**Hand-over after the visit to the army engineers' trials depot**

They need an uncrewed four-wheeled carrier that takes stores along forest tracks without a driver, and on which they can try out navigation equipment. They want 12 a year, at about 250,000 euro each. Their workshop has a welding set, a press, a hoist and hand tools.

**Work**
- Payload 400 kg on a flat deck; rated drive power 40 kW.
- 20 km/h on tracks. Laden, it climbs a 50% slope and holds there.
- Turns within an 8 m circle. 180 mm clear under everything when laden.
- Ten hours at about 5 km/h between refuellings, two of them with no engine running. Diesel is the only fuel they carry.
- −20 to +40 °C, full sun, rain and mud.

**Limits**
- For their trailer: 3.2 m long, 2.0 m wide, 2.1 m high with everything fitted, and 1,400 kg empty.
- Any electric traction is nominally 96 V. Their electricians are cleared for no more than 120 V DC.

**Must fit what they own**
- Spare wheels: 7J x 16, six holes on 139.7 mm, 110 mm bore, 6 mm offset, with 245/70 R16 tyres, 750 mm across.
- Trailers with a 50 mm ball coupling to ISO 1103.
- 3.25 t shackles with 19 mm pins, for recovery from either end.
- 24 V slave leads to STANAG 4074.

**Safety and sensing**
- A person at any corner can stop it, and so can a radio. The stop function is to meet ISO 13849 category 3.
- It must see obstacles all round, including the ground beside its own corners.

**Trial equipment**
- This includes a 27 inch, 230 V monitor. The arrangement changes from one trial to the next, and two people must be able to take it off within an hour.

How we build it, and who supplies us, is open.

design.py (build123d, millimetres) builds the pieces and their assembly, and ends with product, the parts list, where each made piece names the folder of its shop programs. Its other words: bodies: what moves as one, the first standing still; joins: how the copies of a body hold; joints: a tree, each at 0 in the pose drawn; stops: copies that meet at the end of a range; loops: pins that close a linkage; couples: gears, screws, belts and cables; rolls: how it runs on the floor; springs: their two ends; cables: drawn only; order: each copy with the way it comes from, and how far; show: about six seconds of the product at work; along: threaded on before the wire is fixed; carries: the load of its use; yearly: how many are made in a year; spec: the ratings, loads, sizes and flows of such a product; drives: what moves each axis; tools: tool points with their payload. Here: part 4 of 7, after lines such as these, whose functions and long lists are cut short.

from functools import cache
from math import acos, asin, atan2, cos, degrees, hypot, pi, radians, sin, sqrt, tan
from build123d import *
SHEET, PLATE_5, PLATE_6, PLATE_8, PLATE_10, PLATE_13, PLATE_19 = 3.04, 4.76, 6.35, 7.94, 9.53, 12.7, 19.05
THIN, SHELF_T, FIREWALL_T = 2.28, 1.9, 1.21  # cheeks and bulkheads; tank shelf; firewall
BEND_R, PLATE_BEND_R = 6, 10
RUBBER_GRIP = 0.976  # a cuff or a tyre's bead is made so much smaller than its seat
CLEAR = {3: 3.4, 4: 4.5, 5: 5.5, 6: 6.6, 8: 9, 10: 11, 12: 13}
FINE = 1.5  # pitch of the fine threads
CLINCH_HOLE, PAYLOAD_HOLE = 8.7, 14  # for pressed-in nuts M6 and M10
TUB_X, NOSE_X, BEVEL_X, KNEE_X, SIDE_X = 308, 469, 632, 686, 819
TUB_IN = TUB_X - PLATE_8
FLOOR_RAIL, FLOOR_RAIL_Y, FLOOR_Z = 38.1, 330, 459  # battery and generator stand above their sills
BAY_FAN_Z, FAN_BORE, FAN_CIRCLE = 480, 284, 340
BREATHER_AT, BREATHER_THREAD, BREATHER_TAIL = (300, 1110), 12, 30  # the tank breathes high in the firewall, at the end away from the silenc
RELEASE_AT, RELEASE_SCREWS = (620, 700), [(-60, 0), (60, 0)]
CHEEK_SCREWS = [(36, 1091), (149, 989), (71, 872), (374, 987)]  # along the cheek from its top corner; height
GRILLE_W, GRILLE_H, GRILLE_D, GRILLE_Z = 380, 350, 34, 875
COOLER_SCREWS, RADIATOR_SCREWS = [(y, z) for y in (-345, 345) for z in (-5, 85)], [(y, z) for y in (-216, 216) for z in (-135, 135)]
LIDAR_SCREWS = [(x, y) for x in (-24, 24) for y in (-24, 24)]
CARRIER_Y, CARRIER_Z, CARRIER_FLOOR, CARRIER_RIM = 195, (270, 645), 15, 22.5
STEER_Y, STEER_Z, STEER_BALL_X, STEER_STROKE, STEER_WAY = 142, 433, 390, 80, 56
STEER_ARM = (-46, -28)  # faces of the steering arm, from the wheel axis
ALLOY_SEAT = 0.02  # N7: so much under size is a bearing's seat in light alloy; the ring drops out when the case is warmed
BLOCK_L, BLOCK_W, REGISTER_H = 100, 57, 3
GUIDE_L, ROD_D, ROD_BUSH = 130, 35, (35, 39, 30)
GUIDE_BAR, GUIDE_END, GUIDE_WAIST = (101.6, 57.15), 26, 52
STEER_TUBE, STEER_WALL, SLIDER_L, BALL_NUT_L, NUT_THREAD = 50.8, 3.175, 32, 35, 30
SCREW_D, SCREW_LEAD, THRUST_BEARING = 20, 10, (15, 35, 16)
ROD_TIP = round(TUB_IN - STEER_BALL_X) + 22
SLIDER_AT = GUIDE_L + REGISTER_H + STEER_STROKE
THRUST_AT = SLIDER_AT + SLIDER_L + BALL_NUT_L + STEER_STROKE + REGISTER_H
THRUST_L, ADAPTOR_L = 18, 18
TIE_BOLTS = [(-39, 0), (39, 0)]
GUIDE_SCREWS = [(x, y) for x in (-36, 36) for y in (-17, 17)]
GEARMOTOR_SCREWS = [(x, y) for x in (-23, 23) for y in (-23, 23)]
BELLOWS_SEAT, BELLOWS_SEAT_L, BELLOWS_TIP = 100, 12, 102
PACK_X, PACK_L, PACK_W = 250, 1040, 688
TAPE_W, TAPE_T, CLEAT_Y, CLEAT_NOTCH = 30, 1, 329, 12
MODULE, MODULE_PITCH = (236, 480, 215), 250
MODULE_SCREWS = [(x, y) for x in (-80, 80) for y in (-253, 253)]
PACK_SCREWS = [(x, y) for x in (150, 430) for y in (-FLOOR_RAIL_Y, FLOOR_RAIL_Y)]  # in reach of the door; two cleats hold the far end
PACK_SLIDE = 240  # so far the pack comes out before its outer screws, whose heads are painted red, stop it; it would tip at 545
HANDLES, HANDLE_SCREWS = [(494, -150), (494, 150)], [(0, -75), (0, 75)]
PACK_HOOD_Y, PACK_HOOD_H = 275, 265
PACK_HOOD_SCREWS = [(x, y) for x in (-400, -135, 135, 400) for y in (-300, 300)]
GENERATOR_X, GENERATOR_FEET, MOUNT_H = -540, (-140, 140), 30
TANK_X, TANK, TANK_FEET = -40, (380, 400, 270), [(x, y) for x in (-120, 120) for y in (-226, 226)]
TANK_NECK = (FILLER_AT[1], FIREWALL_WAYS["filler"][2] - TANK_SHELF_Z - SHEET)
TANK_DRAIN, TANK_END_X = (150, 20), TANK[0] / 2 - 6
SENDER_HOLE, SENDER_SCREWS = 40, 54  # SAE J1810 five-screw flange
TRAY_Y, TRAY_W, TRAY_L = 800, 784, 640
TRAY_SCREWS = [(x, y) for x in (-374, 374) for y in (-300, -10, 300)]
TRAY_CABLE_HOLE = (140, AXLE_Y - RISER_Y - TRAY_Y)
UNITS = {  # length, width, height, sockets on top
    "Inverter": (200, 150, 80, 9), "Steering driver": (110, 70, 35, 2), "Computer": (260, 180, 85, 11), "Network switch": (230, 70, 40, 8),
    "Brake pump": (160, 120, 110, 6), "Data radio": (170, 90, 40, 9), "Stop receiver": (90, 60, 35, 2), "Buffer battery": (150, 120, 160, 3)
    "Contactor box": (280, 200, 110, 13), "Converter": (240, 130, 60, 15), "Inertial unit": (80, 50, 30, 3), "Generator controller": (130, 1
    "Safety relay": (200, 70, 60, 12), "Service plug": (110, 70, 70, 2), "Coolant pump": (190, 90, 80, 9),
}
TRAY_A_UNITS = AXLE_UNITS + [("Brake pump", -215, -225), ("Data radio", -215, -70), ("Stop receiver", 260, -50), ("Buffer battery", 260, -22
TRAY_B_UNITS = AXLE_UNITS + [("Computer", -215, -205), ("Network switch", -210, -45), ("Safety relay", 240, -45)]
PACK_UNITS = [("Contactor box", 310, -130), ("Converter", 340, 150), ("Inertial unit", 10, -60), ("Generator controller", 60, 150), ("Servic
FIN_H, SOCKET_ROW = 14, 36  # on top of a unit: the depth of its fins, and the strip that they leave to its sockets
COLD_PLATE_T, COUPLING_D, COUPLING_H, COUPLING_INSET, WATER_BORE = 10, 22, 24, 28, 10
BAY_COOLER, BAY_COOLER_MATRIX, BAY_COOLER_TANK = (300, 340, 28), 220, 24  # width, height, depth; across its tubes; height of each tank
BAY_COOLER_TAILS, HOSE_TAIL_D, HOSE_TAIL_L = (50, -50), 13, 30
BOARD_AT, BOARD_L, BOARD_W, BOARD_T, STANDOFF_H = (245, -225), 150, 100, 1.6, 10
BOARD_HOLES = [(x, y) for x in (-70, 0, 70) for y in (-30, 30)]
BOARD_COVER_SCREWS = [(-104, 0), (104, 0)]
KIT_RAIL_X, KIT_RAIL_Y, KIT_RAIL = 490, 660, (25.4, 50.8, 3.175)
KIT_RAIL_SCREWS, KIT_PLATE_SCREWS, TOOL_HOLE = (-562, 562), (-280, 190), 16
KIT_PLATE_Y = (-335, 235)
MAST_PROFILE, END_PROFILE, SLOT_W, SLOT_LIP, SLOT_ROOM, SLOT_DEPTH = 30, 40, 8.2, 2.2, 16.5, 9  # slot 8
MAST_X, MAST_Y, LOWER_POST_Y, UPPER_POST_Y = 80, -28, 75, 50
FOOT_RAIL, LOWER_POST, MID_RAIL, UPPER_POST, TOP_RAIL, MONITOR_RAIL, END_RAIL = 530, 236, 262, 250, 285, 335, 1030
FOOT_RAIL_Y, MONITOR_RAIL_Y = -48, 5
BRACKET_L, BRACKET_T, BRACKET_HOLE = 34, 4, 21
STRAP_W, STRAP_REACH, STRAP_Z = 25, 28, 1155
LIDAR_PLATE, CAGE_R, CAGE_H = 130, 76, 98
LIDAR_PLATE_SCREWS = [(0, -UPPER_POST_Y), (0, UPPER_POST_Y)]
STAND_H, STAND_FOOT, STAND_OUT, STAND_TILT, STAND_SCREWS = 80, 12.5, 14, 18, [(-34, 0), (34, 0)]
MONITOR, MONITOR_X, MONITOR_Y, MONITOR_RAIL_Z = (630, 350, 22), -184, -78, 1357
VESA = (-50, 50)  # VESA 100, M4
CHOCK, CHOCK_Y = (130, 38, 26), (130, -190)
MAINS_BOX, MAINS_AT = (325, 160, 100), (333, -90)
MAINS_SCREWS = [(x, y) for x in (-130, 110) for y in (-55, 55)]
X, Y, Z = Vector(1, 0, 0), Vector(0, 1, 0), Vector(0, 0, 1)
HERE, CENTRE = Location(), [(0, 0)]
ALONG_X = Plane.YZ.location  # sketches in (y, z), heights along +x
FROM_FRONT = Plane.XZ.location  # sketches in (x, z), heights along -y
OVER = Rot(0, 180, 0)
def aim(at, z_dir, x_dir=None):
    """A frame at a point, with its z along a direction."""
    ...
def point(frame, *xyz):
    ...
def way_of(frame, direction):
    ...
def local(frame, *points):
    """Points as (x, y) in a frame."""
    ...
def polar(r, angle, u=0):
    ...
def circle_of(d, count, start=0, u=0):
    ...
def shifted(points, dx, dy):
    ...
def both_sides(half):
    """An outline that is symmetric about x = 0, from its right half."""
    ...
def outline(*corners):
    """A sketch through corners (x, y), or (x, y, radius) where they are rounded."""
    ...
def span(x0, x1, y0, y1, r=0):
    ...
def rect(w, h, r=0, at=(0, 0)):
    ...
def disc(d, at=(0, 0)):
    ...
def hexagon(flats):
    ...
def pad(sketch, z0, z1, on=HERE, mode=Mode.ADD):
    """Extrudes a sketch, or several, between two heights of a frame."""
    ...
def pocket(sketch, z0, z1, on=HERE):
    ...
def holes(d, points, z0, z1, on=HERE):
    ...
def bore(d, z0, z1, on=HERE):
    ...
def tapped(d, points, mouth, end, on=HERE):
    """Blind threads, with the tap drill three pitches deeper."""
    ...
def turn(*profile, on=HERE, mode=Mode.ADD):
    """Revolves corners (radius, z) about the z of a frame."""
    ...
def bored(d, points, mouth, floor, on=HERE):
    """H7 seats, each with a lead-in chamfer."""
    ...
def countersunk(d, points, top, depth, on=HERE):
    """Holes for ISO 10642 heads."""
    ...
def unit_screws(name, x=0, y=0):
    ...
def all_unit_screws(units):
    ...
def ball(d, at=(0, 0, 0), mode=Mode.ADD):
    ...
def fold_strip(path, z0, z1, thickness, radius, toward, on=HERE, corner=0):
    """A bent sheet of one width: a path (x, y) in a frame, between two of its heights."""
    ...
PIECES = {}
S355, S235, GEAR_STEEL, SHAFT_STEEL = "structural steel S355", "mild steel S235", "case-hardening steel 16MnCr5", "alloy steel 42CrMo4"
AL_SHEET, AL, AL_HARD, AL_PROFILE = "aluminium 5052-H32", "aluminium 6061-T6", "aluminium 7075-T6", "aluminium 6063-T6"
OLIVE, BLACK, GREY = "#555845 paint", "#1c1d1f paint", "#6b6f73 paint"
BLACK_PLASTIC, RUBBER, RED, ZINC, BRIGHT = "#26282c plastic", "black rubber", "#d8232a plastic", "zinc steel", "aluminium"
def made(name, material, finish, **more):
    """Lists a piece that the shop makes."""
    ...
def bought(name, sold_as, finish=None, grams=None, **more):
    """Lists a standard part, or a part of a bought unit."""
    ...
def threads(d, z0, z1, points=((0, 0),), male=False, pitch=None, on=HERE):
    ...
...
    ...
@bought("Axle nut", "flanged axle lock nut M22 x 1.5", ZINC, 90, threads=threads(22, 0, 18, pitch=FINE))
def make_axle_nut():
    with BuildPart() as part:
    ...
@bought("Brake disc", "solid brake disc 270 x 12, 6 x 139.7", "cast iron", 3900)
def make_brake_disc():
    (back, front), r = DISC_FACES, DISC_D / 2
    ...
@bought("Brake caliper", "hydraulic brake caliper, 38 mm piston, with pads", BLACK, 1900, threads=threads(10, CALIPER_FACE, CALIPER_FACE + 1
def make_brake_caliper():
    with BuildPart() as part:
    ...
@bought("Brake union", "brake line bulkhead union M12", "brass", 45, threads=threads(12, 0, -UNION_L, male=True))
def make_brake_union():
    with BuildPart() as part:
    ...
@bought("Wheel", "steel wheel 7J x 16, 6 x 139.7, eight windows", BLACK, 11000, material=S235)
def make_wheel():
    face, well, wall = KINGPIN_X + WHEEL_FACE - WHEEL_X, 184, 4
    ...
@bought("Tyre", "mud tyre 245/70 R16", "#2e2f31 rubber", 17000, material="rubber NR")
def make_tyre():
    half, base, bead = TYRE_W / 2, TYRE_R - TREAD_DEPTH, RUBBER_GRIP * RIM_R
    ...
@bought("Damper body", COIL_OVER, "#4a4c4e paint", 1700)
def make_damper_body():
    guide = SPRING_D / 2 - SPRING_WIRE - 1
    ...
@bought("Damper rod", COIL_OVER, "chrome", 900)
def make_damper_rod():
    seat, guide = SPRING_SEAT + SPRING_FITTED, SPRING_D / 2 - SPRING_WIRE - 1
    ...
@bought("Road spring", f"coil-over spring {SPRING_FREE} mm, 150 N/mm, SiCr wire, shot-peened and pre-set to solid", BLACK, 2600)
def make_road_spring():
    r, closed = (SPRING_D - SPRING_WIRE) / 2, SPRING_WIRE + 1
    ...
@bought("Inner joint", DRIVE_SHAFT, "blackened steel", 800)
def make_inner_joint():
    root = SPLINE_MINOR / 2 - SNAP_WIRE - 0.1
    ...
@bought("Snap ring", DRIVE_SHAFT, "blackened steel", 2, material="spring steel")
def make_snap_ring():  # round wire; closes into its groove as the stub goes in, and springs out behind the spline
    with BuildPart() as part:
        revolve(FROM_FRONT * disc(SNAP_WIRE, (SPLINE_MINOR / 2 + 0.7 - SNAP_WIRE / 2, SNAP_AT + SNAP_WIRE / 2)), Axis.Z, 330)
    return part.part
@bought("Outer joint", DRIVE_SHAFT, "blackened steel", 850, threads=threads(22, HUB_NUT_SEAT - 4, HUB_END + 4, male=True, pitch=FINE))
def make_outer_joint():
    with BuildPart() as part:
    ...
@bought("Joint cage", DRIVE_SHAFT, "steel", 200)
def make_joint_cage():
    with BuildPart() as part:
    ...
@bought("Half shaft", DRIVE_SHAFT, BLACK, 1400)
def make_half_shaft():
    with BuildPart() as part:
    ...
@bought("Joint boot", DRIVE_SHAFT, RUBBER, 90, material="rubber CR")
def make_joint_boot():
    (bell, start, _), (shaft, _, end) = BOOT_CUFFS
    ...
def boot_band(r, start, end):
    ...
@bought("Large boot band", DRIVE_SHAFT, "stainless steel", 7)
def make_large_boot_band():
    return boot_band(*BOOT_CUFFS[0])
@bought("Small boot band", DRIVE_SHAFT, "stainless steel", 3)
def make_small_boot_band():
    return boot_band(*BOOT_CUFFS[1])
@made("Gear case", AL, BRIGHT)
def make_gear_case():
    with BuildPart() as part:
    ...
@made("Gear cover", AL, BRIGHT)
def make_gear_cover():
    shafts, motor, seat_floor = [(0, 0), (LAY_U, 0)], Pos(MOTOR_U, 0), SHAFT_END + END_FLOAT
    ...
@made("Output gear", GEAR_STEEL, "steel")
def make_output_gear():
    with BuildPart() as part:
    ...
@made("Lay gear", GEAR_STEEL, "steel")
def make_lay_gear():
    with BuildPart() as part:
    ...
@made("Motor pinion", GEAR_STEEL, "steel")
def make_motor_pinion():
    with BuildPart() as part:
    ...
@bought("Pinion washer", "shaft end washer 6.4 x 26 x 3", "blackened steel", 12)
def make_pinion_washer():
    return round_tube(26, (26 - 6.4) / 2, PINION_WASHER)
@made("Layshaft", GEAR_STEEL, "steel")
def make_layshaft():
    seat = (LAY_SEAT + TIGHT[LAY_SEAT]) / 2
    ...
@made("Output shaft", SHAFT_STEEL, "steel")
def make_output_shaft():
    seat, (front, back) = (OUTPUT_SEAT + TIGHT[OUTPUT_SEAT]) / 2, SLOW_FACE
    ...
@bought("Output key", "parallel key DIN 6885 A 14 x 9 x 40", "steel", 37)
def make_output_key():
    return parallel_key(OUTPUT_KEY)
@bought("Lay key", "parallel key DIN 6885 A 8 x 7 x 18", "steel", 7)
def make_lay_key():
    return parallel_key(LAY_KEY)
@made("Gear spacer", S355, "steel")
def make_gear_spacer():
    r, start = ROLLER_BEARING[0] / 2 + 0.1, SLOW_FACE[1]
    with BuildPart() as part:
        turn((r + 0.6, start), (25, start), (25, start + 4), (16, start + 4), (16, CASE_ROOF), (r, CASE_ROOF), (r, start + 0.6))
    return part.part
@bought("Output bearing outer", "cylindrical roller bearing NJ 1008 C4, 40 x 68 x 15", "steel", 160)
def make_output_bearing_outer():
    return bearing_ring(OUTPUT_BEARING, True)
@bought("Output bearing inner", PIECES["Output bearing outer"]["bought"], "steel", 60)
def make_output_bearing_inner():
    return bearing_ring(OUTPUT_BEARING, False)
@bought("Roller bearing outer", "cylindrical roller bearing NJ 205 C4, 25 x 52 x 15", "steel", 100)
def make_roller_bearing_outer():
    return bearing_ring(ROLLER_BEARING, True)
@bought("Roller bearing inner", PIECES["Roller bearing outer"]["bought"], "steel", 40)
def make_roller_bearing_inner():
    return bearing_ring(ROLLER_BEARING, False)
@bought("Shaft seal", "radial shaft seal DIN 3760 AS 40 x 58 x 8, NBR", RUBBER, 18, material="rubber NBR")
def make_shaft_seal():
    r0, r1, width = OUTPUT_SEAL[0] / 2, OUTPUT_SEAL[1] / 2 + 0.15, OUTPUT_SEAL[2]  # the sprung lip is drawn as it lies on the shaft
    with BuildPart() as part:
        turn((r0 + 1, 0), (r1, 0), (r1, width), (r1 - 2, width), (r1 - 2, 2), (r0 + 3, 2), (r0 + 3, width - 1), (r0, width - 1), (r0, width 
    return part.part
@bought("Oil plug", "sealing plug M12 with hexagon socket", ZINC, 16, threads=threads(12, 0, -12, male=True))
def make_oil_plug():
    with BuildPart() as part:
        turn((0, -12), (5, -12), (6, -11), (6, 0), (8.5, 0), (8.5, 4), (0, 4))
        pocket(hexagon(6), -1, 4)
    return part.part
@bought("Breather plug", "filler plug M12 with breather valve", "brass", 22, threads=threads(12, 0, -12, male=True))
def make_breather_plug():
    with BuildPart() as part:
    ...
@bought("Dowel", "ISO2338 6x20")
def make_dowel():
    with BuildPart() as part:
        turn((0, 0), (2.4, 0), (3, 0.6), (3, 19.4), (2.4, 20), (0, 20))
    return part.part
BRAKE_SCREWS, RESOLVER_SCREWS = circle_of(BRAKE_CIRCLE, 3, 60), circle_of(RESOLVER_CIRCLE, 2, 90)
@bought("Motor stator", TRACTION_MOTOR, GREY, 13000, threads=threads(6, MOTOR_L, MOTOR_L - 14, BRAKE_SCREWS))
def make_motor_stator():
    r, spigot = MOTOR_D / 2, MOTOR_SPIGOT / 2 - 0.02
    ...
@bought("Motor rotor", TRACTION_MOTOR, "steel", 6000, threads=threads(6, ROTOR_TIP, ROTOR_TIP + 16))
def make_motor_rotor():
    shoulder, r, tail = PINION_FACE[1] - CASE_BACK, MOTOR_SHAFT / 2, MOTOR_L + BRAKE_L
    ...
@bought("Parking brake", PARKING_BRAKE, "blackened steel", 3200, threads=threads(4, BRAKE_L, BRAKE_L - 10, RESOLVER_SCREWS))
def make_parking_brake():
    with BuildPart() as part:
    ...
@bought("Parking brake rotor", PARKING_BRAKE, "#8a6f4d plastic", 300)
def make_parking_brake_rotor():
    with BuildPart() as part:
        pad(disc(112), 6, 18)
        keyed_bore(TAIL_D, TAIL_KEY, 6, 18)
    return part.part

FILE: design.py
@bought("Release lever", "over-centre hand lever with latch and two Bowden cables", RED, 450)
def make_release_lever():  # inside the battery door: frees an axle's parking brakes for towing
    with BuildPart() as part:
        pad(rect(140, 36, 6), 0, UNIT_FOOT)
        pad(rect(84, 36, 4), UNIT_FOOT, 30)
        pad(span(14, 34, 18, 150, 8), 12, 26)
        holes(CLEAR[6], RELEASE_SCREWS, 0, UNIT_FOOT)
    return part.part


RESOLVER = "brushless resolver (rotor angle encoder) size 21, 7 V 10 kHz"


@bought("Resolver stator", RESOLVER, BRIGHT, 190)
def make_resolver_stator():
    with BuildPart() as part:
        turn((17, 0), (38, 0), (38, 4), (26, 4), (26, 22, 2), (0, 22), (0, 18), (17, 18))
        holes(CLEAR[4], RESOLVER_SCREWS, 0, 4)
    return part.part


@bought("Resolver rotor", RESOLVER, "copper", 60)
def make_resolver_rotor():
    with BuildPart() as part:
        pad(disc(33), 4, 16)
        bore(12, 4, 16)
    return part.part



TUBE_BORE = STEER_TUBE - 2 * STEER_WALL
# Two bushes, 118 over their ends, take the tie rod's side load. At outward lock and full droop that is 3.5 kN: 11 MPa
# in the outer bush, 175 MPa in the rod, and 30% of the thrust in friction (12% at ride height). The slider takes torque only.
BUSHES_AT = (13, GUIDE_L + REGISTER_H - 2 - ROD_BUSH[2])
ROD_THREAD_L, JOINT_ROOM, GEARMOTOR_SPIGOT = 14, 46, 40
GUIDE_VENT, GUIDE_VENT_Z = 6, 7  # the bellows breathes through it into the dry hull


def tube_register():
    return rect(TUBE_BORE - 0.3, TUBE_BORE - 0.3, 4)


@made("Guide block", AL, BRIGHT, threads=threads(8, GUIDE_L, GUIDE_L - 18, TIE_BOLTS))
def make_guide_block():
    length, width = GUIDE_BAR
    with BuildPart() as part:
        pad(rect(length, width), 0, GUIDE_L)
        pocket([span(side * GUIDE_WAIST / 2, side * length, GUIDE_END, GUIDE_L - GUIDE_END, 12) for side in (-1, 1)], -width, width, FROM_FRONT)
        pad(tube_register(), GUIDE_L, GUIDE_L + REGISTER_H)
        bore(JOINT_ROOM, 0, BUSHES_AT[0])
        holes(GUIDE_VENT, [(0, GUIDE_VENT_Z)], 0, -width / 2, FROM_FRONT)
        bored(ROD_BUSH[1], CENTRE, BUSHES_AT[0], GUIDE_L + REGISTER_H)
        bored(ROD_BUSH[1], CENTRE, GUIDE_L + REGISTER_H, GUIDE_L)
        tapped(8, GUIDE_SCREWS, 0, 18)
        tapped(8, TIE_BOLTS, GUIDE_L, GUIDE_L - 18)
    return part.part


@bought("Rod bush", "wrapped plain bush 35 x 39 x 30, PTFE lined", "bronze", 52)
def make_rod_bush():
    with BuildPart() as part:
        pad(disc(ROD_BUSH[1] + 0.04), 0, ROD_BUSH[2])
        bore(ROD_BUSH[0], 0, ROD_BUSH[2])
    return part.part


@made("Steering tube", AL, BRIGHT)
def make_steering_tube():
    with BuildPart() as part:
        bar(STEER_TUBE, STEER_TUBE, THRUST_AT - GUIDE_L, STEER_WALL)
    return part.part


@made("Thrust block", AL, BRIGHT)
def make_thrust_block():
    with BuildPart() as part:
        pad(rect(BLOCK_L, BLOCK_W, 6), 0, THRUST_L)
        pad(tube_register(), -REGISTER_H, 0)
        bored(THRUST_BEARING[1] - ALLOY_SEAT, CENTRE, THRUST_L, THRUST_L - THRUST_BEARING[2])
        bore(THRUST_BEARING[1] - 5, -REGISTER_H, THRUST_L)
        holes(CLEAR[8], TIE_BOLTS, 0, THRUST_L)
        tapped(5, GEARMOTOR_SCREWS, THRUST_L, THRUST_L - 11)
    return part.part


@made("Motor adaptor", AL, BRIGHT)
def make_motor_adaptor():
    with BuildPart() as part:
        pad(rect(BLOCK_W, BLOCK_W, 4), 0, ADAPTOR_L)
        bore(THRUST_BEARING[1] - 5, 0, ADAPTOR_L)
        bored(GEARMOTOR_SPIGOT, CENTRE, ADAPTOR_L, ADAPTOR_L - REGISTER_H)
        holes(CLEAR[5], GEARMOTOR_SCREWS, 0, ADAPTOR_L)
    return part.part


@made("Slider", "phosphor bronze", "bronze", threads=threads(NUT_THREAD, 0, SLIDER_L, pitch=FINE))
def make_slider():
    with BuildPart() as part:
        pad(rect(TUBE_BORE - 0.4, TUBE_BORE - 0.4, 5), 0, SLIDER_L)
        bore(NUT_THREAD, 0, SLIDER_L)
    return part.part


ROD_L, ROD_NOSE, ROD_HOLLOW = SLIDER_AT - ROD_TIP, 24, 180


@made("Push rod", "stainless steel 303", "stainless steel",
      threads=threads(NUT_THREAD, ROD_L + 3, ROD_L + ROD_THREAD_L, male=True, pitch=FINE) + threads(16, 0, ROD_NOSE))
def make_push_rod():
    r, thread, end = ROD_D / 2 - 0.03, NUT_THREAD / 2, ROD_L + ROD_THREAD_L
    with BuildPart() as part:
        turn((0, 0), (r - 1, 0), (r, 1), (r, ROD_L), (thread - 1.2, ROD_L), (thread - 1.2, ROD_L + 3), (thread, ROD_L + 3), (thread, end - 1), (thread - 1, end), (0, end))
        bore(SCREW_D + 1, end - ROD_HOLLOW, end)
        tapped(16, CENTRE, 0, ROD_NOSE)
    return part.part


BALL_SCREW = "ball screw 20 x 10 with machined end and M30 nut"
JOURNAL_AT = THRUST_AT + THRUST_L - THRUST_BEARING[2]
GEARMOTOR_AT = THRUST_AT + THRUST_L + ADAPTOR_L


@bought("Ball screw", BALL_SCREW, "steel", 560, threads=threads(15, THRUST_BEARING[2] - 1, THRUST_BEARING[2] + 11, male=True, pitch=1))
def make_ball_screw():
    start, thread_end = GUIDE_L + 8 - JOURNAL_AT, THRUST_BEARING[2] + 11
    with BuildPart() as part:
        turn((0, start), (SCREW_D / 2 - 1, start), (SCREW_D / 2, start + 1), (SCREW_D / 2, 0), (7.5, 0), (7.5, thread_end), (5, thread_end), (5, 54), (0, 54))
        pocket(span(4, 6, -5, 5), thread_end + 2, 54)
    return part.part


@bought("Ball nut", BALL_SCREW, "steel", 240, threads=threads(NUT_THREAD, -ROD_THREAD_L, 0, male=True, pitch=FINE))
def make_ball_nut():
    with BuildPart() as part:
        pad(disc(38), 0, BALL_NUT_L)
        pad(disc(NUT_THREAD), -ROD_THREAD_L, 0)
        bore(SCREW_D + 0.1, -ROD_THREAD_L, BALL_NUT_L)
    return part.part


@bought("Thrust bearing outer", "double-row angular-contact bearing 3202, 15 x 35 x 16", "steel", 48)
def make_thrust_bearing_outer():
    return bearing_ring(THRUST_BEARING, True)


@bought("Thrust bearing inner", PIECES["Thrust bearing outer"]["bought"], "steel", 20)
def make_thrust_bearing_inner():
    return bearing_ring(THRUST_BEARING, False)


@bought("Screw lock nut", "shaft lock nut M15 x 1", "blackened steel", 14, threads=threads(15, 0, 8, pitch=1))
def make_screw_lock_nut():
    return plain_nut(15, 21, 8)


GEARMOTOR = "servo motor 96 V 400 W with 10:1 right-angle gearhead, 11.7 Nm, 300 rpm, IP67, holding brake and absolute encoder"
GEARMOTOR_PLUG = (-100, 40, 32)


@bought("Steering motor", GEARMOTOR, BLACK, 2100)
def make_steering_motor():
    with BuildPart() as part:
        pad(rect(BLOCK_W, BLOCK_W, 4), 0, 8)
        turn((0, -2.5), (19.97, -2.5), (19.97, 0), (26, 0), (26, 58, 3), (0, 58))
        turn((0, 18), (17, 18), (17, 38), (27.5, 38), (27.5, 110), (26, 110), (26, 144, 3), (0, 144), on=aim((0, 0, GEARMOTOR_PLUG[2]), -X))
        pad(disc(16, GEARMOTOR_PLUG[::2]), -20, -GEARMOTOR_PLUG[1], FROM_FRONT)
        bore(20.1, -2.5, 26)
        bore(40, 26, 40)
        holes(CLEAR[5], GEARMOTOR_SCREWS, 0, 8)
    return part.part


@bought("Steering motor output", GEARMOTOR, "steel", 200)
def make_steering_motor_output():
    with BuildPart() as part:
        turn((0, -2), (10, -2), (10, 26.1), (19.5, 26.1), (19.5, 39.9), (0, 39.9))
        bore(10.04, -2, 22)
        pad(span(4.02, 6, -4, 4), -2, 22)
    return part.part


@made("Bellows seat", AL, BLACK)
def make_bellows_seat():
    r = BELLOWS_SEAT / 2
    with BuildPart() as part:
        turn((28, 0), (r, 0), (r, BELLOWS_SEAT_L - 1), (r - 1, BELLOWS_SEAT_L), (30, BELLOWS_SEAT_L), (28, BELLOWS_SEAT_L - 2))
        holes(CLEAR[8], GUIDE_SCREWS, 0, BELLOWS_SEAT_L)
    return part.part


BELLOWS = aim((TUB_X + CARRIER_FLOOR, STEER_Y, STEER_Z), X, Z)
TIE_D = 16
BELLOWS_KIT, BELLOWS_WALL, BELLOWS_CUFF = "steering bellows 100 to 16 mm with two band clamps", 3, 11


@bought("Bellows", BELLOWS_KIT, RUBBER, 140, material="rubber CR")
def make_bellows():
    seat, wall, on_rod = RUBBER_GRIP * BELLOWS_SEAT / 2, BELLOWS_WALL, BELLOWS.inverse() * TIE_ROD * ALONG_X
    barrel = [(seat + wall, 1), (seat + wall, 22), (56, 27), (46, 34), (56, 41), (46, 48), (56, 55), (46, 62)]
    cone = [(55, 10), (44, 17), (53, 24), (42, 31), (50, 38), (37, 45), (44, 52), (30, 59), (36, 66), (22, 73), (26, 80), (TIE_D / 2 + wall, 90), (TIE_D / 2 + wall, BELLOWS_TIP)]
    tilt = degrees(asin(way_of(on_rod, Z).X))

    def rings(inset):
        leaning = [Pos(point(on_rod, 0, 0, z)) * Rot(0, tilt * min((k + 1) / 6, 1), 0) * disc(2 * (r - inset)) for k, (r, z) in enumerate(cone)]
        return [Pos(0, 0, z) * disc(2 * (r - inset)) for r, z in barrel] + leaning
    with BuildPart() as part:
        loft(rings(0), ruled=True)
        loft(rings(wall), ruled=True, mode=Mode.SUBTRACT)
    return part.part


@bought("Large bellows band", BELLOWS_KIT, "stainless steel", 16)
def make_large_bellows_band():
    return boot_band(RUBBER_GRIP * BELLOWS_SEAT / 2 + BELLOWS_WALL, BELLOWS_SEAT_L - BELLOWS_CUFF, BELLOWS_SEAT_L)


@bought("Small bellows band", BELLOWS_KIT, "stainless steel", 4)
def make_small_bellows_band():
    return boot_band(TIE_D / 2 + BELLOWS_WALL, BELLOWS_TIP - BELLOWS_CUFF, BELLOWS_TIP)


AXIAL_JOINT, ROD_END = "inner tie rod with axial ball joint, M16", "tie rod end M16, 1:8 taper stud M14 x 1.5"
ROD_END_L, TIE_ENGAGED, AXIAL_FACE = 75, 26, TUB_IN - ROD_TIP - STEER_BALL_X


@bought("Axial joint", AXIAL_JOINT, ZINC, 170, threads=threads(16, AXIAL_FACE, AXIAL_FACE - 18, male=True))
def make_axial_joint():
    with BuildPart() as part:
        pad(disc(16), AXIAL_FACE - 18, AXIAL_FACE)
        pad(hexagon(27), AXIAL_FACE, AXIAL_FACE + 8)
        pad(disc(32), AXIAL_FACE + 8, 8)
        ball_socket(24)
    return part.part


@bought("Tie rod", AXIAL_JOINT, "blackened steel", 400, threads=threads(TIE_D, TIE_L - ROD_END_L - 20, TIE_L - ROD_END_L + TIE_ENGAGED, male=True))
def make_tie_rod():
    end = TIE_L - ROD_END_L + TIE_ENGAGED
    with BuildPart() as part:
        ball(24)
        turn((0, 0), (6, 0), (6, 20), (TIE_D / 2, 26), (TIE_D / 2, end - 1), (TIE_D / 2 - 1, end), (0, end))
    return part.part


@bought("Rod end", ROD_END, "blackened steel", 280, threads=threads(TIE_D, -ROD_END_L, 40 - ROD_END_L, on=ALONG_X))
def make_rod_end():
    with BuildPart() as part:
        turn((0, -16), (18, -16, 5), (18, 10), (0, 10))
        pad(disc(22, (0, 0)), -ROD_END_L, -14, ALONG_X)
        bore(TIE_D, -ROD_END_L, 40 - ROD_END_L, ALONG_X)
        ball_socket(24)
    return part.part


@bought("Rod end stud", ROD_END, ZINC, 130, threads=stud_thread(-STEER_ARM[1]))
def make_rod_end_stud():
    return ball_stud(24, -STEER_ARM[1])


@bought("Tie rod nut", "ISO4035 M16")
def make_tie_rod_nut():
    return plain_nut(TIE_D, 24, 8)


# ======== Supply and controls ========

MODULE_PLACES = [MODULE_PITCH * (k - 1.5) for k in range(4)]
MODULE_POLES, POLE_D, POLE_H, MODULE_LINKS = [(-70, -190), (70, -190)], 34, 32, [(-70, 225), (70, 225)]
SOCKET_H, UNIT_FOOT = 14, 4


def unit_sockets(name):
    length, width, _, count = UNITS[name]
    return [(length * ((k + 0.5) / count - 0.5), 16 - width / 2) for k in range(count)]


@made("Battery tray", AL, BRIGHT)
def make_battery_tray():
    half = PLATE_8 / 2 + 0.3
    notch = [(-1, -half - 3), (6, -half), (CLEAT_NOTCH + 1, -half), (CLEAT_NOTCH + 1, half), (6, half), (-1, half + 3)]
    with BuildPart() as part:
        pad(rect(PACK_L, PACK_W, 5), 0, PLATE_6)
        pocket([rect(170, 400, 30, (x, 0)) for x in MODULE_PLACES], 0, PLATE_6)
        holes(6, [p for x in MODULE_PLACES for p in shifted(MODULE_SCREWS, x, 0)] + PACK_HOOD_SCREWS, 0, PLATE_6)
        holes(CLEAR[8], PACK_SCREWS[:2], 0, PLATE_6)
        pocket([rect(PACK_SLIDE + CLEAR[8], CLEAR[8], CLEAR[8] / 2, (x - PACK_SLIDE / 2, y)) for x, y in PACK_SCREWS[2:]], 0, PLATE_6)  # run along the slackened outer screws
        pocket([outline(*shifted(notch, -PACK_L / 2, y)) for y in (-CLEAT_Y, CLEAT_Y)], 0, PLATE_6)
    return part.part


@bought("Battery module", "LiFePO4 power module 25.6 V 120 Ah, 600 A continuous, 1000 A for 10 s, touch-proof plug-in poles, with fuse, BMS protection, thermistors and 200 W heating mat",
        "#2f4f6f plastic", 29000)
def make_battery_module():
    width, length, height = MODULE
    with BuildPart() as part:
        pad(rect(width, length, 10), 0, height)
        pad(rect(width - 40, length + 46, 6), 0, UNIT_FOOT)
        pocket([rect(width - 50, 60, 8, (0, y)) for y in (-90, 0, 90, 180)], height - 3, height)
        pad([disc(POLE_D, p) for p in MODULE_POLES], height, height + POLE_H)  # insulated right-angle plugs
        pad([disc(14, p) for p in MODULE_LINKS], height, height + SOCKET_H)  # cell monitor's data line, in and out
        holes(CLEAR[6], MODULE_SCREWS, 0, UNIT_FOOT)
    return part.part


HANDLE_FIXINGS = [p for at in HANDLES for p in shifted(HANDLE_SCREWS, *at)]
PACK_HOOD_NUTS = all_unit_screws(PACK_UNITS) + HANDLE_FIXINGS


@made("Battery hood", AL_SHEET, BRIGHT)
def make_battery_hood():
    half = [(PACK_HOOD_Y, PACK_HOOD_H), (PACK_HOOD_Y, 0), (FLOOR_RAIL_Y - 8, 0)]
    with BuildPart() as part:
        fold_strip([(-y, z) for y, z in reversed(half)] + half, 10 - PACK_L / 2, PACK_L / 2 - 10, SHEET, BEND_R, Z, ALONG_X, 5)
        pocket([rect(190, 150, 30, (x, PACK_HOOD_H / 2)) for x in MODULE_PLACES], -PACK_W / 2, PACK_W / 2, FROM_FRONT)
        holes(CLINCH_HOLE, PACK_HOOD_NUTS, PACK_HOOD_H, PACK_HOOD_H + SHEET)
        holes(CLEAR[6], PACK_HOOD_SCREWS, 0, SHEET)
    return part.part


@bought("Pack handle", "bridge handle 150 mm, 1 kN", BLACK_PLASTIC, 70)
def make_pack_handle():
    with BuildPart() as part:
        pad(outline(*both_sides([(52, 34, 8), (52, 0), (85, 0), (85, UNIT_FOOT), (66, UNIT_FOOT), (66, 48, 16)])), -9, 9, ALONG_X)
        holes(CLEAR[6], HANDLE_SCREWS, 0, UNIT_FOOT)
    return part.part


@made("Tank shell", AL_SHEET, BRIGHT)
def make_tank_shell():
    length, width, height = TANK
    with BuildPart() as part:
        fold_strip([(-width / 2, 0), (-width / 2, height), (width / 2, height), (width / 2, 0)], -length / 2, length / 2, SHEET, BEND_R, -Y, ALONG_X)
        bore(SENDER_HOLE, height, height + SHEET)
    return part.part


@made("Tank end", AL_SHEET, BRIGHT)
def make_tank_end():
    _, width, height = TANK
    with BuildPart() as part:
        pad(outline(*both_sides([(width / 2, 0), (width / 2, height, BEND_R)])), 0, SHEET)
    return part.part


@made("Tank filler end", AL_SHEET, BRIGHT)
def make_tank_filler_end():
    with BuildPart() as part:
        add(make_tank_end())
        holes(32, [TANK_NECK], 0, SHEET)
        holes(CLEAR[12], [TANK_DRAIN], 0, SHEET)
    return part.part


@made("Tank floor", AL_SHEET, BRIGHT)
def make_tank_floor():
    with BuildPart() as part:
        pad(rect(TANK[0] + 12, TANK[1] + 80, 10), 0, SHEET)
        holes(CLEAR[6], TANK_FEET, 0, SHEET)
    return part.part


NECK_L, TANK_BOSS, SENDER_FIXINGS = 40, (25.4, 14), circle_of(SENDER_SCREWS, 5)
SENDER_PORTS = {"feed": (-34, 7, 16), "return": (-34, -7, 16)}
VENT_BORE, VENT_RISER, VENT_TIP, VENT_Z, VENT_TURN = 5, 13, 34, 16, 108  # the vent's tail points between two of the sender's screws
SENDER_VENT = Rot(0, 0, VENT_TURN) * Pos(0, 0, VENT_Z) * ALONG_X  # its valve keeps the air cushion during filling, and shuts when fuel reaches it


def round_tube(d, wall, length):
    with BuildPart() as part:
        pad(disc(d), 0, length)
        bore(d - 2 * wall, 0, length)
    return part.part


@made("Tank neck", AL, BRIGHT)
def make_tank_neck():  # for 38 mm hose, which two clips hold behind the bead
    with BuildPart() as part:
        turn((16, 0), (19, 0), (19, NECK_L - 7), (20.2, NECK_L - 6), (20.2, NECK_L - 4), (18.5, NECK_L), (16, NECK_L))
    return part.part


@made("Tank boss", AL, BRIGHT)
def make_tank_boss():  # for the plug that lets water and dirt out
    with BuildPart() as part:
        pad(disc(TANK_BOSS[0]), 0, TANK_BOSS[1])
        bore(12, 0, TANK_BOSS[1])
    return part.part


@made("Tank flange", AL_SHEET, BRIGHT)
def make_tank_flange():
    with BuildPart() as part:
        pad(disc(72), 0, PLATE_8)
        bore(SENDER_HOLE, 0, PLATE_8)
        holes(5, SENDER_FIXINGS, 0, PLATE_8)
    return part.part


@bought("Tank sender", "diesel level sender with pick-up, return, two-way 3 kPa rollover vent valve, shut-off valve 24 V and gasket, SAE five-screw flange", "stainless steel", 420)
def make_tank_sender():  # draws from the middle of the floor, which stays wet on a 30 degree slope down to 5 litres
    floor = -TANK[2] - SHEET - PLATE_8
    with BuildPart() as part:
        pad(disc(70), 0, 3)
        pad(disc(38), 3, 28)
        pad([disc(8, p[1:]) for p in SENDER_PORTS.values()], SENDER_PORTS["feed"][0], -10, ALONG_X)
        pad([disc(8, (-9, y)) for _, y, _ in SENDER_PORTS.values()], floor + 5, 0)
        pad(disc(18, (8, 0)), floor + 12, 0)  # float tube
        pad(disc(8), 0, VENT_TIP, SENDER_VENT)
        holes(VENT_BORE, [polar(VENT_RISER, VENT_TURN)], 0, VENT_Z)
        bore(VENT_BORE + 1, VENT_RISER - VENT_BORE, VENT_TIP, SENDER_VENT)
        holes(CLEAR[5], SENDER_FIXINGS, 0, 3)
    return part.part


@bought("Tank breather", "fuel tank breather with flame screen and 8 mm hose tail, M12 stud", "stainless steel", 60,
        threads=threads(BREATHER_THREAD, 0, -12, male=True, pitch=1))
def make_tank_breather():
    stud = BREATHER_THREAD / 2
    with BuildPart() as part:
        turn((0, -BREATHER_TAIL), (4, -BREATHER_TAIL), (4, -12), (stud, -12), (stud, 0), (10, 0), (10, 18, 3), (0, 18))
        pad(hexagon(22), 0, 6)
        bore(VENT_BORE, -BREATHER_TAIL, 15)
        holes(4, [(0, 11)], -10, 10, ALONG_X)
    return part.part


GENERATOR_BOLTS = [(x, y) for x in GENERATOR_FEET for y in (-FLOOR_RAIL_Y, FLOOR_RAIL_Y)]
SILENCER_AT, SILENCER_SCREWS, SILENCER_INLET = (-85, -160, 305), [(-30, -72), (30, -72), (-36, 68)], (0, 85, 45)
MANIFOLD = (SILENCER_AT[0], -5, SILENCER_AT[2] + SILENCER_INLET[2])
TERMINAL_Z, STARTER, FUEL_TAPS, WATER_TAPS = 300, (135, 130, 95), {"feed": (140, 15, 255), "return": (92, 0, 260)}, [(-30, 240, 350), (-30, 240, 285)]


@bought("Generator", "water-cooled diesel generator 6 kW, 115 V DC, with 24 V 1 kW starter, lift pump and water separator", "#3d5a45 paint", 62000,
        threads=threads(8, SILENCER_AT[2], SILENCER_AT[2] - 16, shifted(SILENCER_SCREWS, *SILENCER_AT[:2])))
def make_generator():
    crank = Pos(0, 0, 160) * FROM_FRONT
    with BuildPart() as part:
        pad([rect(44, 2 * FLOOR_RAIL_Y + 44, 8, (x, 0)) for x in GENERATOR_FEET], 0, 8)  # skids
        pad([rect(320, 50, 6, (0, y)) for y in (-180, 190)], 8, 40)
        pad(span(-110, 110, -20, 260, 25), 20, 260)  # crankcase and sump
        pad(span(-75, 75, 10, 240, 20), 260, 380)  # cylinders
        pad(span(-55, 55, 25, 225, 25), 380, 420)  # rocker cover
        turn((0, 20), (150, 20), (150, 70), (128, 80), (128, 270, 15), (0, 270), on=crank)  # flywheel housing and alternator
        turn((0, -260), (60, -260), (60, -290), (0, -290), on=crank)  # pulley
        pad(span(5, 110, -250, -85, 10), 200, TERMINAL_Z)  # terminal box
        pad(span(-135, -40, -250, -75, 10), SILENCER_AT[2] - 18, SILENCER_AT[2])  # silencer shelf, on two legs
        pad([rect(12, 30, at=(-115, y)) for y in (-200, -120)], 180, SILENCER_AT[2] - 18)
        pad(disc(44, MANIFOLD[::2]), -MANIFOLD[1], -185, FROM_FRONT)  # exhaust manifold
        holes(32, [MANIFOLD[::2]], -MANIFOLD[1], -175, FROM_FRONT)
        pad(disc(70, STARTER[::2]), 25, -STARTER[1], FROM_FRONT)
        pad(disc(64, FUEL_TAPS["feed"][:2]), 150, FUEL_TAPS["feed"][2])  # water separator
        pad(disc(90, (125, 330)), -220, -40, FROM_FRONT)  # air cleaner
        pad(disc(40, (130, 330)), 60, 100, ALONG_X)
        holes(CLEAR[8], GENERATOR_BOLTS, 0, 8)
        holes(8, shifted(SILENCER_SCREWS, *SILENCER_AT[:2]), SILENCER_AT[2] - 16, SILENCER_AT[2])
    return part.part


SILENCER_H = 220


@bought("Silencer", "stainless exhaust silencer 110 x 190 in a 10 mm insulating jacket", "stainless steel", 2100)
def make_silencer():
    inlet = [SILENCER_INLET[::2]]
    with BuildPart() as part:
        pad(rect(92, 168, 10), 0, UNIT_FOOT)
        turn((0, UNIT_FOOT), (40, UNIT_FOOT), (40, 16), (65, 16, 8), (65, SILENCER_H - 30, 16), (19, SILENCER_H - 30), (19, SILENCER_H), (0, SILENCER_H))
        pad(disc(38, *inlet), 0, -SILENCER_INLET[1], FROM_FRONT)
        bore(108, 26, SILENCER_H - 42)
        bore(32, 26, SILENCER_H)
        holes(32, inlet, 0, -SILENCER_INLET[1], FROM_FRONT)
        holes(CLEAR[8], SILENCER_SCREWS, 0, UNIT_FOOT)
    return part.part


@bought("Generator mount", "anti-vibration mount 50 x 30, M8 stud and M8 socket", BLACK, 130, threads=threads(8, 0, -10, male=True) + threads(8, MOUNT_H, MOUNT_H - 14))
def make_generator_mount():
    with BuildPart() as part:
        turn((0, -10), (4, -10), (4, 0), (25, 0), (25, 3), (21, MOUNT_H / 2, 15), (25, MOUNT_H - 3), (25, MOUNT_H), (4, MOUNT_H), (4, MOUNT_H - 14), (0, MOUNT_H - 14))
    return part.part


RADIATOR_T, FAN_R, SHROUD_D = 60, FAN_BORE / 2 + 6, 18
SHROUD_SCREWS, RADIATOR_PORT_X = [(x, y) for x in (-178, 178) for y in (-155, 155)], 208


@bought("Radiator", "aluminium radiator 380 x 340 x 60 with two cores, for drives and engine, each with header tank and filler cap", BLACK, 4800,
        threads=threads(6, 0, -14, RADIATOR_SCREWS) + threads(6, -RADIATOR_T, 12 - RADIATOR_T, SHROUD_SCREWS))
def make_radiator():
    top = GRILLE_H / 2 - 5
    with BuildPart() as part:
        pad(rect(GRILLE_W + 80, 2 * top, 10), -RADIATOR_T, 0)
        pocket([rect(GRILLE_W - 50, 14, at=(0, 20 * row)) for row in range(-7, 8)], -RADIATOR_T, 0)
        pad([disc(36, (x, -RADIATOR_T / 2 - 8)) for x in (-200, 200)], -top, -top - 24, FROM_FRONT)
        holes(6, RADIATOR_SCREWS, -14, 0)
        holes(6, SHROUD_SCREWS, -RADIATOR_T, 12 - RADIATOR_T)
    return part.part


def fan(on=HERE):
    """Ring, struts, motor and blades."""
    turn((FAN_BORE / 2, 0), (FAN_R, 0), (FAN_R, 40), (FAN_BORE / 2, 40), on=on)
    pad([Rot(0, 0, 90 * k) * span(30, 145, -6, 6) for k in range(4)], 35, 40, on)
    pad(disc(100), 6, 48, on)
    for k in range(7):
        pad(outline((44, -16), (136, -30, 8), (136, 30, 8), (44, 16)), -1, 1, on * Rot(0, 0, 360 * k / 7) * Pos(0, 0, 19) * Rot(24, 0, 0))


@bought("Radiator fan", "brushless axial fan 280 mm, 24 V 300 W, 0.4 m3/s at 250 Pa, in a shroud that covers the core", BLACK_PLASTIC, 2300)
def make_radiator_fan():
    width, height = GRILLE_W - 48, GRILLE_H - 52
    with BuildPart() as part:
        pad(rect(width + 42, height + 32, 8), 0, UNIT_FOOT)
        pad(rect(width + 6, height + 6, 6), 0, SHROUD_D)
        pocket(rect(width, height, 3), 0, SHROUD_D - 3)
        bore(FAN_BORE, 0, SHROUD_D)
        fan(Pos(0, 0, SHROUD_D))
        holes(CLEAR[6], SHROUD_SCREWS, 0, UNIT_FOOT)
    return part.part

@bought("Cooling fan", "axial fan 280 mm, 24 V 120 W, with shroud", BLACK_PLASTIC, 1500)
def make_cooling_fan():
    with BuildPart() as part:
        pad([Rot(0, 0, 45 + 90 * k) * span(143, 182, -13, 13, 5) for k in range(4)], 0, UNIT_FOOT)
        fan()
        holes(CLEAR[6], FAN_SCREWS, 0, UNIT_FOOT)
    return part.part


BAY_COOLER_PORTS = [(x, BAY_COOLER[1] / 2 + HOSE_TAIL_L, BAY_COOLER[2] / 2) for x in BAY_COOLER_TAILS]


@bought("Bay cooler", "aluminium water-to-air core 300 x 340 x 28, 80 W/K at 0.2 m3/s, shrouded for a 280 mm fan, with two hose tails", BRIGHT, 1000)
def make_bay_cooler():  # the coolant goes down one half and up the other; the fins between the tubes are not drawn
    width, height, depth = BAY_COOLER
    pitch, wall, collar = 20, 2, FAN_BORE / 2 - 0.2
    side, top = BAY_COOLER_MATRIX / 2, height / 2 - wall
    header, gaps = top - BAY_COOLER_TANK, range(-5, 6)
    with BuildPart() as part:
        pad(rect(width, height, 6), 0, depth)
        turn((0, -2), (collar - 1, -2), (collar, -1), (collar, depth + 1), (collar - 1, depth + 2), (0, depth + 2))  # centres it in the bulkhead, and the fan on it
        for mouth, floor in ((-2, 2 * wall), (depth + 2, depth - 2 * wall)):
            bore(FAN_BORE - 3 * wall, mouth, floor)
        pocket([rect(14, 2 * (header - wall), at=(pitch * k, 0)) for k in gaps], wall, depth - wall)
        pocket([span(-side, -wall, header, top), span(wall, side, header, top), span(-side, side, -top, -header)], wall, depth - wall)  # tanks
        pocket([rect(3, 2 * header, at=(pitch * (k + 0.5), 0)) for k in gaps[:-1]], 3 * wall, depth - 3 * wall)  # tubes
        for x, y, z in BAY_COOLER_PORTS:
            pad(disc(HOSE_TAIL_D, (x, z)), -height / 2, -y, FROM_FRONT)
            holes(WATER_BORE, [(x, z)], -top, -y, FROM_FRONT)
        holes(CLEAR[6], FAN_SCREWS, 0, depth)
    return part.part


def equipment_tray(units):
    pad(rect(TRAY_W, TRAY_L, 12), 0, PLATE_6)
    pocket(span(-76, 76, -130, 295, 25), 0, PLATE_6)  # way for the motors' leads and hoses
    pocket([rect(UNITS[name][0] - 30, UNITS[name][1] - 50, 15, (x, y)) for name, x, y in units if UNITS[name][1] > 100], 0, PLATE_6)
    holes(GROMMET_HOLE, [TRAY_CABLE_HOLE], 0, PLATE_6)
    holes(CLEAR[6], TRAY_SCREWS, 0, PLATE_6)
    holes(6, all_unit_screws(units), 0, PLATE_6)


@made("Tray A", AL, BRIGHT)
def make_tray_a():
    with BuildPart() as part:
        equipment_tray(TRAY_A_UNITS)
    return part.part


@made("Tray B", AL, BRIGHT)
def make_tray_b():
    with BuildPart() as part:
        equipment_tray(TRAY_B_UNITS)
        holes(3, shifted(BOARD_HOLES, *BOARD_AT), 0, PLATE_6)
        holes(6, shifted(BOARD_COVER_SCREWS, *BOARD_AT), 0, PLATE_6)
    return part.part


def unit_couplings(name):
    """The mouths of a cold plate's inlet and outlet."""
    length, _, height, _ = UNITS[name]
    return [(side * (length / 2 - COUPLING_INSET), SOCKET_ROW / 2, height - FIN_H + COLD_PLATE_T + COUPLING_H) for side in (-1, 1)]


def cold_plate(name):
    """A water jacket on a unit's hot face, with two couplings that part without a drip."""
    length, width, height, _ = UNITS[name]
    face, middle = height - FIN_H, (0, SOCKET_ROW / 2)
    pocket(rect(length, width - SOCKET_ROW, at=middle), face, height)
    pad(rect(length - 8, width - SOCKET_ROW - 8, 6, middle), face, face + COLD_PLATE_T)
    pocket(rect(length - 28, width - SOCKET_ROW - 28, 10, middle), face + 2, face + COLD_PLATE_T - 2)  # its inner fins are not drawn
    for x, y, z in unit_couplings(name):
        pad(disc(COUPLING_D, (x, y)), face + COLD_PLATE_T, z)
        holes(WATER_BORE, [(x, y)], face + 2, z)


def enclosure(name, finned=False, water_cooled=False):
    """A bought unit's case, with a foot and a row of keyed sockets."""
    length, width, height, sockets = UNITS[name]
    socket_d = min(20, length // sockets - 3)
    with BuildPart() as part:
        pad(rect(length + 36, width, 5), 0, UNIT_FOOT)
        pad(rect(length, width, 6), 0, height)
        if finned:
            count = length // 32
            pocket([span(14 * k - 4, 14 * k + 4, SOCKET_ROW - width / 2, width / 2) for k in range(-count, count + 1)], height - FIN_H, height)
        if water_cooled:
            cold_plate(name)
        pad([disc(socket_d, p) for p in unit_sockets(name)], height, height + SOCKET_H)
        pad([rect(3, 4, at=(x, y + socket_d / 2)) for x, y in unit_sockets(name)], height, height + SOCKET_H)
        holes(CLEAR[6], unit_screws(name), 0, UNIT_FOOT)
    return part.part


@bought("Inverter", "liquid-cooled traction inverter 96 V, 150 A rated, 250 A peak, CAN, resolver input, brake output, two-channel safe torque off", BRIGHT, 2600)
def make_inverter():
    return enclosure("Inverter")


@bought("Steering driver", "servo driver 96 V, 6 A rated, 15 A peak, CAN, encoder input, brake output", BLACK, 350)
def make_steering_driver():
    return enclosure("Steering driver")


COLD_PLATE = "liquid-cooled by a cold plate with dry-break couplings"


@bought("Computer", f"rugged perception computer with GPU, 24 V 150 W, {COLD_PLATE}", BLACK, 3800)
def make_computer():
    return enclosure("Computer", water_cooled=True)


@bought("Network switch", "rugged Ethernet switch and camera hub with power outputs, 24 V 200 W", GREY, 900)
def make_network_switch():
    return enclosure("Network switch")


@bought("Brake pump", "electro-hydraulic brake unit 24 V 300 W, 100 bar, four ports", BRIGHT, 3200)
def make_brake_pump():
    return enclosure("Brake pump")


@bought("Data radio", "mesh data radio 24 V 25 W", OLIVE, 800)
def make_data_radio():
    return enclosure("Data radio", finned=True)


@bought("Stop receiver", "radio stop receiver 24 V 3 W, two safety contacts", "#d9b310 plastic", 250)
def make_stop_receiver():
    return enclosure("Stop receiver")


@bought("Safety relay", "safety controller 24 V 5 W, ISO 13849 category 3: test-pulsed two-channel inputs, two force-guided outputs 6 A, contactor feedback", "#d9b310 plastic", 600)
def make_safety_relay():
    return enclosure("Safety relay")


@bought("Service plug", "manual service disconnect with 630 A fuse and interlock contact", "#e8701a plastic", 900)
def make_service_plug():  # pulled, it parts the string into two halves of under 60 V
    return enclosure("Service plug")


@bought("Coolant pump", "sealed coolant pump 24 V 100 W, 20 l/min, with manifold, temperature sensor and fan driver on CAN", BLACK_PLASTIC, 1500)
def make_coolant_pump():
    return enclosure("Coolant pump")


@bought("Buffer battery", "LiFePO4 starter and buffer battery 25.6 V 16 Ah, 240 A for 10 s, with fuse, BMS protection, thermistor and 50 W heating mat", BLACK_PLASTIC, 4000)
def make_buffer_battery():
    return enclosure("Buffer battery")


@bought("Contactor box", "contactor and fuse box 120 V 600 A, 1000 A for 10 s: two contactors with mirror contacts and coil suppressors, precharge, "
        "insulation monitor and BMS master on CAN", GREY, 6200)
def make_contactor_box():
    return enclosure("Contactor box")


@bought("Converter", f"isolated DC-DC converter and charger 96 V to 28 V 2000 W with fused outputs, {COLD_PLATE}", BRIGHT, 2600)
def make_converter():
    return enclosure("Converter", water_cooled=True)


@bought("Inertial unit", "inertial unit with dual GNSS receiver, 24 V 3 W", "#c8571b paint", 200)
def make_inertial_unit():
    return enclosure("Inertial unit")


@bought("Generator controller", f"generator controller and charger 115 V 60 A, 24 V supply, CAN, {COLD_PLATE}", GREY, 1400)
def make_generator_controller():
    return enclosure("Generator controller", water_cooled=True)


@made("Control board", "FR4", "green")
def make_control_board():
    with BuildPart() as part:
        pad(rect(BOARD_L, BOARD_W), 0, BOARD_T)
        holes(3.2, BOARD_HOLES, 0, BOARD_T)
    return part.part


@bought("Standoff", "hexagon standoff M3 x 10, male and female", "brass", 2, threads=threads(3, 0, -6, male=True) + threads(3, STANDOFF_H, STANDOFF_H - 7))
def make_standoff():
    with BuildPart() as part:
        pad(hexagon(5.5), 0, STANDOFF_H)
        pad(disc(3), -6, 0)
        bore(3, STANDOFF_H - 7, STANDOFF_H)
    return part.part


@made("Board cover", AL_SHEET, BRIGHT)
def make_board_cover():
    half = [(BOARD_L / 2 + 5, 52), (BOARD_L / 2 + 5, 0), (BOARD_COVER_SCREWS[1][0] + 11, 0)]
    with BuildPart() as part:
        fold_strip([(-x, z) for x, z in reversed(half)] + half, -BOARD_W / 2 - 5, BOARD_W / 2 + 5, SHEET, BEND_R, Z, FROM_FRONT, 5)
        holes(CLEAR[6], BOARD_COVER_SCREWS, 0, SHEET)
    return part.part


# ======== Navigation kit ========

def slot_corners(size):
    """The outline of a slotted profile."""
    half, floor = size / 2, size / 2 - SLOT_DEPTH
    slot = [(half, SLOT_W / 2), (half - SLOT_LIP, SLOT_W / 2), (half - SLOT_LIP, SLOT_ROOM / 2), (half - 4.8, SLOT_ROOM / 2), (floor, SLOT_W / 2)]
    side = [(half, 1 - half), *[(x, -y) for x, y in slot], *reversed(slot), (half, half - 1)]
    return [(x * c - y * s, x * s + y * c) for c, s in ((1, 0), (0, 1), (-1, 0), (0, -1)) for x, y in side]


PROFILE_CORE = 6.8


def profile(size, length):
    pad(outline(*slot_corners(size)), -length / 2, length / 2)
    bore(PROFILE_CORE if size == MAST_PROFILE else 2 * PROFILE_CORE, -length / 2, length / 2)


def mast_profile(length):
    with BuildPart() as part:
        profile(MAST_PROFILE, length)
    return part.part


@made("Mast foot rail", AL_PROFILE, BRIGHT)
def make_mast_foot_rail():
    return mast_profile(FOOT_RAIL)


@made("Mast lower post", AL_PROFILE, BRIGHT)
def make_mast_lower_post():
    return mast_profile(LOWER_POST)


@made("Mast middle rail", AL_PROFILE, BRIGHT)
def make_mast_middle_rail():
    return mast_profile(MID_RAIL)


@made("Mast upper post", AL_PROFILE, BRIGHT)
def make_mast_upper_post():
    return mast_profile(UPPER_POST)


@made("Mast top rail", AL_PROFILE, BRIGHT)
def make_mast_top_rail():
    return mast_profile(TOP_RAIL)


MONITOR_RAIL_POSTS = [MAST_Y + side * LOWER_POST_Y for side in (-1, 1)]
MONITOR_RAIL_HOLES = {6: MONITOR_RAIL_POSTS, 4: [MONITOR_Y + v for v in VESA]}


@made("Monitor rail", AL_PROFILE, BRIGHT)
def make_monitor_rail():
    with BuildPart() as part:
        profile(MAST_PROFILE, MONITOR_RAIL)
        for d, screws in MONITOR_RAIL_HOLES.items():
            holes(CLEAR[d], [(0, y - MONITOR_RAIL_Y) for y in screws], -MAST_PROFILE, MAST_PROFILE, ALONG_X)
    return part.part


STRAP = CHEEK_POINTS[0] * Pos(0, 0, THIN)
STRAP_RISE = STRAP_Z - CHEEK_SCREWS[0][1]
END_RAIL_BOLT = point(STRAP, 0, STRAP_RISE + PLATE_5, -STRAP_REACH)


@made("End rail", AL_PROFILE, BRIGHT)
def make_end_rail():
    with BuildPart() as part:
        profile(END_PROFILE, END_RAIL)
        holes(CLEAR[6], [(0, side * END_RAIL_BOLT.X) for side in (-1, 1)], -END_PROFILE, END_PROFILE, ALONG_X)
    return part.part


@made("Rail strap", S355, BLACK)
def make_rail_strap():
    with BuildPart() as part:
        fold_strip([(-16, 0), (STRAP_RISE, 0), (STRAP_RISE, -STRAP_REACH - 16)], -STRAP_W / 2, STRAP_W / 2, PLATE_5, BEND_R, Z, ALONG_X, 5)
        bore(CLEAR[8], 0, PLATE_5)
        holes(6, [(0, -STRAP_REACH)], -STRAP_RISE, -STRAP_RISE - PLATE_5, FROM_FRONT)
    return part.part


@bought("Slot nut", "T-slot nut, slot 8, M6", ZINC, 6, threads=threads(6, -0.4, -7))
def make_slot_nut():
    with BuildPart() as part:
        pad(outline(*both_sides([(3.95, -0.4), (3.95, -SLOT_LIP), (7.8, -SLOT_LIP), (7.8, -4.6), (5.4, -7)])), -7, 7, ALONG_X)
        bore(6, -7, 0)
    return part.part


@bought("Corner bracket", "die-cast corner bracket for 30 mm profile", BRIGHT, 22)
def make_corner_bracket():
    with BuildPart() as part:
        pad(outline((0, 0), (BRACKET_L, 0), (BRACKET_L, BRACKET_T), (BRACKET_T, BRACKET_L), (0, BRACKET_L)), -14, 14, FROM_FRONT)
        pocket(span(BRACKET_T, BRACKET_L, BRACKET_T, BRACKET_L), -11, 11, FROM_FRONT)
        holes(CLEAR[6], [(BRACKET_HOLE, 0)], 0, BRACKET_T)
        holes(CLEAR[6], [(0, BRACKET_HOLE)], 0, BRACKET_T, ALONG_X)
    return part.part


@made("Kit rail", AL, BLACK)
def make_kit_rail():
    width, height, wall = KIT_RAIL
    with BuildPart() as part:
        bar(width, height, 2 * KIT_RAIL_Y, wall)
        for d, screws, side in ((8, KIT_RAIL_SCREWS, 1), (6, KIT_PLATE_SCREWS, -1)):  # each screw clamps one wall; its tool comes through the other
            holes(CLEAR[d], [(0, -y) for y in screws], 0, side * height, FROM_FRONT)
            holes(TOOL_HOLE, [(0, -y) for y in screws], 0, -side * height, FROM_FRONT)
    return part.part


MAST_FEET = [(x, FOOT_RAIL_Y + y) for x in (-MAST_X, MAST_X) for y in (-220, 220)]
CHOCK_SCREWS = [(-40, 0), (40, 0)]
BELT_W, BELT_T = 25, 1.5


@made("Kit plate", AL, BLACK)
def make_kit_plate():
    half = KIT_RAIL_X + KIT_RAIL[0] / 2
    with BuildPart() as part:
        pad(span(-half, half, *KIT_PLATE_Y, 8), 0, PLATE_8)
        holes(CLEAR[6], MAST_FEET + shifted(MAINS_SCREWS, *MAINS_AT) + [(x, y) for x in (-KIT_RAIL_X, KIT_RAIL_X) for y in KIT_PLATE_SCREWS], 0, PLATE_8)
        holes(CLEAR[4], [p for y in CHOCK_Y for p in shifted(CHOCK_SCREWS, MONITOR_X, y)], 0, PLATE_8)
        pocket([rect(BELT_W + 10, 9, 4, (MAINS_AT[0], MAINS_AT[1] + side * (MAINS_BOX[1] / 2 + 4.5))) for side in (-1, 1)], 0, PLATE_8)
    return part.part


CAGE_LEGS = circle_of(2 * CAGE_R, 4, 45)


@made("Lidar plate", AL, BRIGHT)
def make_lidar_plate():
    with BuildPart() as part:
        pad(rect(LIDAR_PLATE, LIDAR_PLATE, 10), 0, PLATE_6)
        countersunk(4, LIDAR_SCREWS + CAGE_LEGS, 0, PLATE_6, OVER)
        holes(CLEAR[6], LIDAR_PLATE_SCREWS, 0, PLATE_6)
    return part.part


@made("Cage ring", S355, BLACK)
def make_cage_ring():
    with BuildPart() as part:
        pad(disc(2 * CAGE_R + 8), 0, SHEET)
        bore(2 * CAGE_R - 8, 0, SHEET)
        for angle in (45, 135):
            pad(Rot(0, 0, angle) * rect(2 * CAGE_R, 5), 0, SHEET)
    return part.part


@made("Cage leg", S355, BLACK)
def make_cage_leg():
    with BuildPart() as part:
        pad(disc(6.35), 0, CAGE_H)
        tapped(4, [(0, 0)], 0, 8)
    return part.part


STAND_TOP = Pos(0, STAND_OUT, STAND_H) * Rot(-STAND_TILT, 0, 0)


@made("Lidar stand", "PA12", BLACK_PLASTIC)
def make_lidar_stand():
    head = local(ALONG_X, *[point(STAND_TOP, 0, y, z) for y, z in ((62, -15), (62, 0), (-62, 0), (-62, -15))])
    with BuildPart() as part:
        pad(rect(88, END_PROFILE, 5), 0, STAND_FOOT)
        pad(outline((-18, STAND_FOOT), (18, STAND_FOOT), (18, 34, 8), *head, (-18, 50, 8)), -18, 18, ALONG_X)
        holes(22, [(4, 50)], -18, 18, ALONG_X)
        holes(CLEAR[6], STAND_SCREWS, 0, STAND_FOOT)
        holes(7, LIDAR_PLATE_SCREWS, -12, 0, STAND_TOP)
    return part.part


@bought("Insert", "INSERT M6x10")
def make_insert():
    with BuildPart() as part:
        pad(disc(7), -10, 0)
        bore(6, -10, 0)
    return part.part


MONITOR_BACK = -MAST_X - 1.5 * MAST_PROFILE - MONITOR_X  # from the middle of the panel to its mounting boss
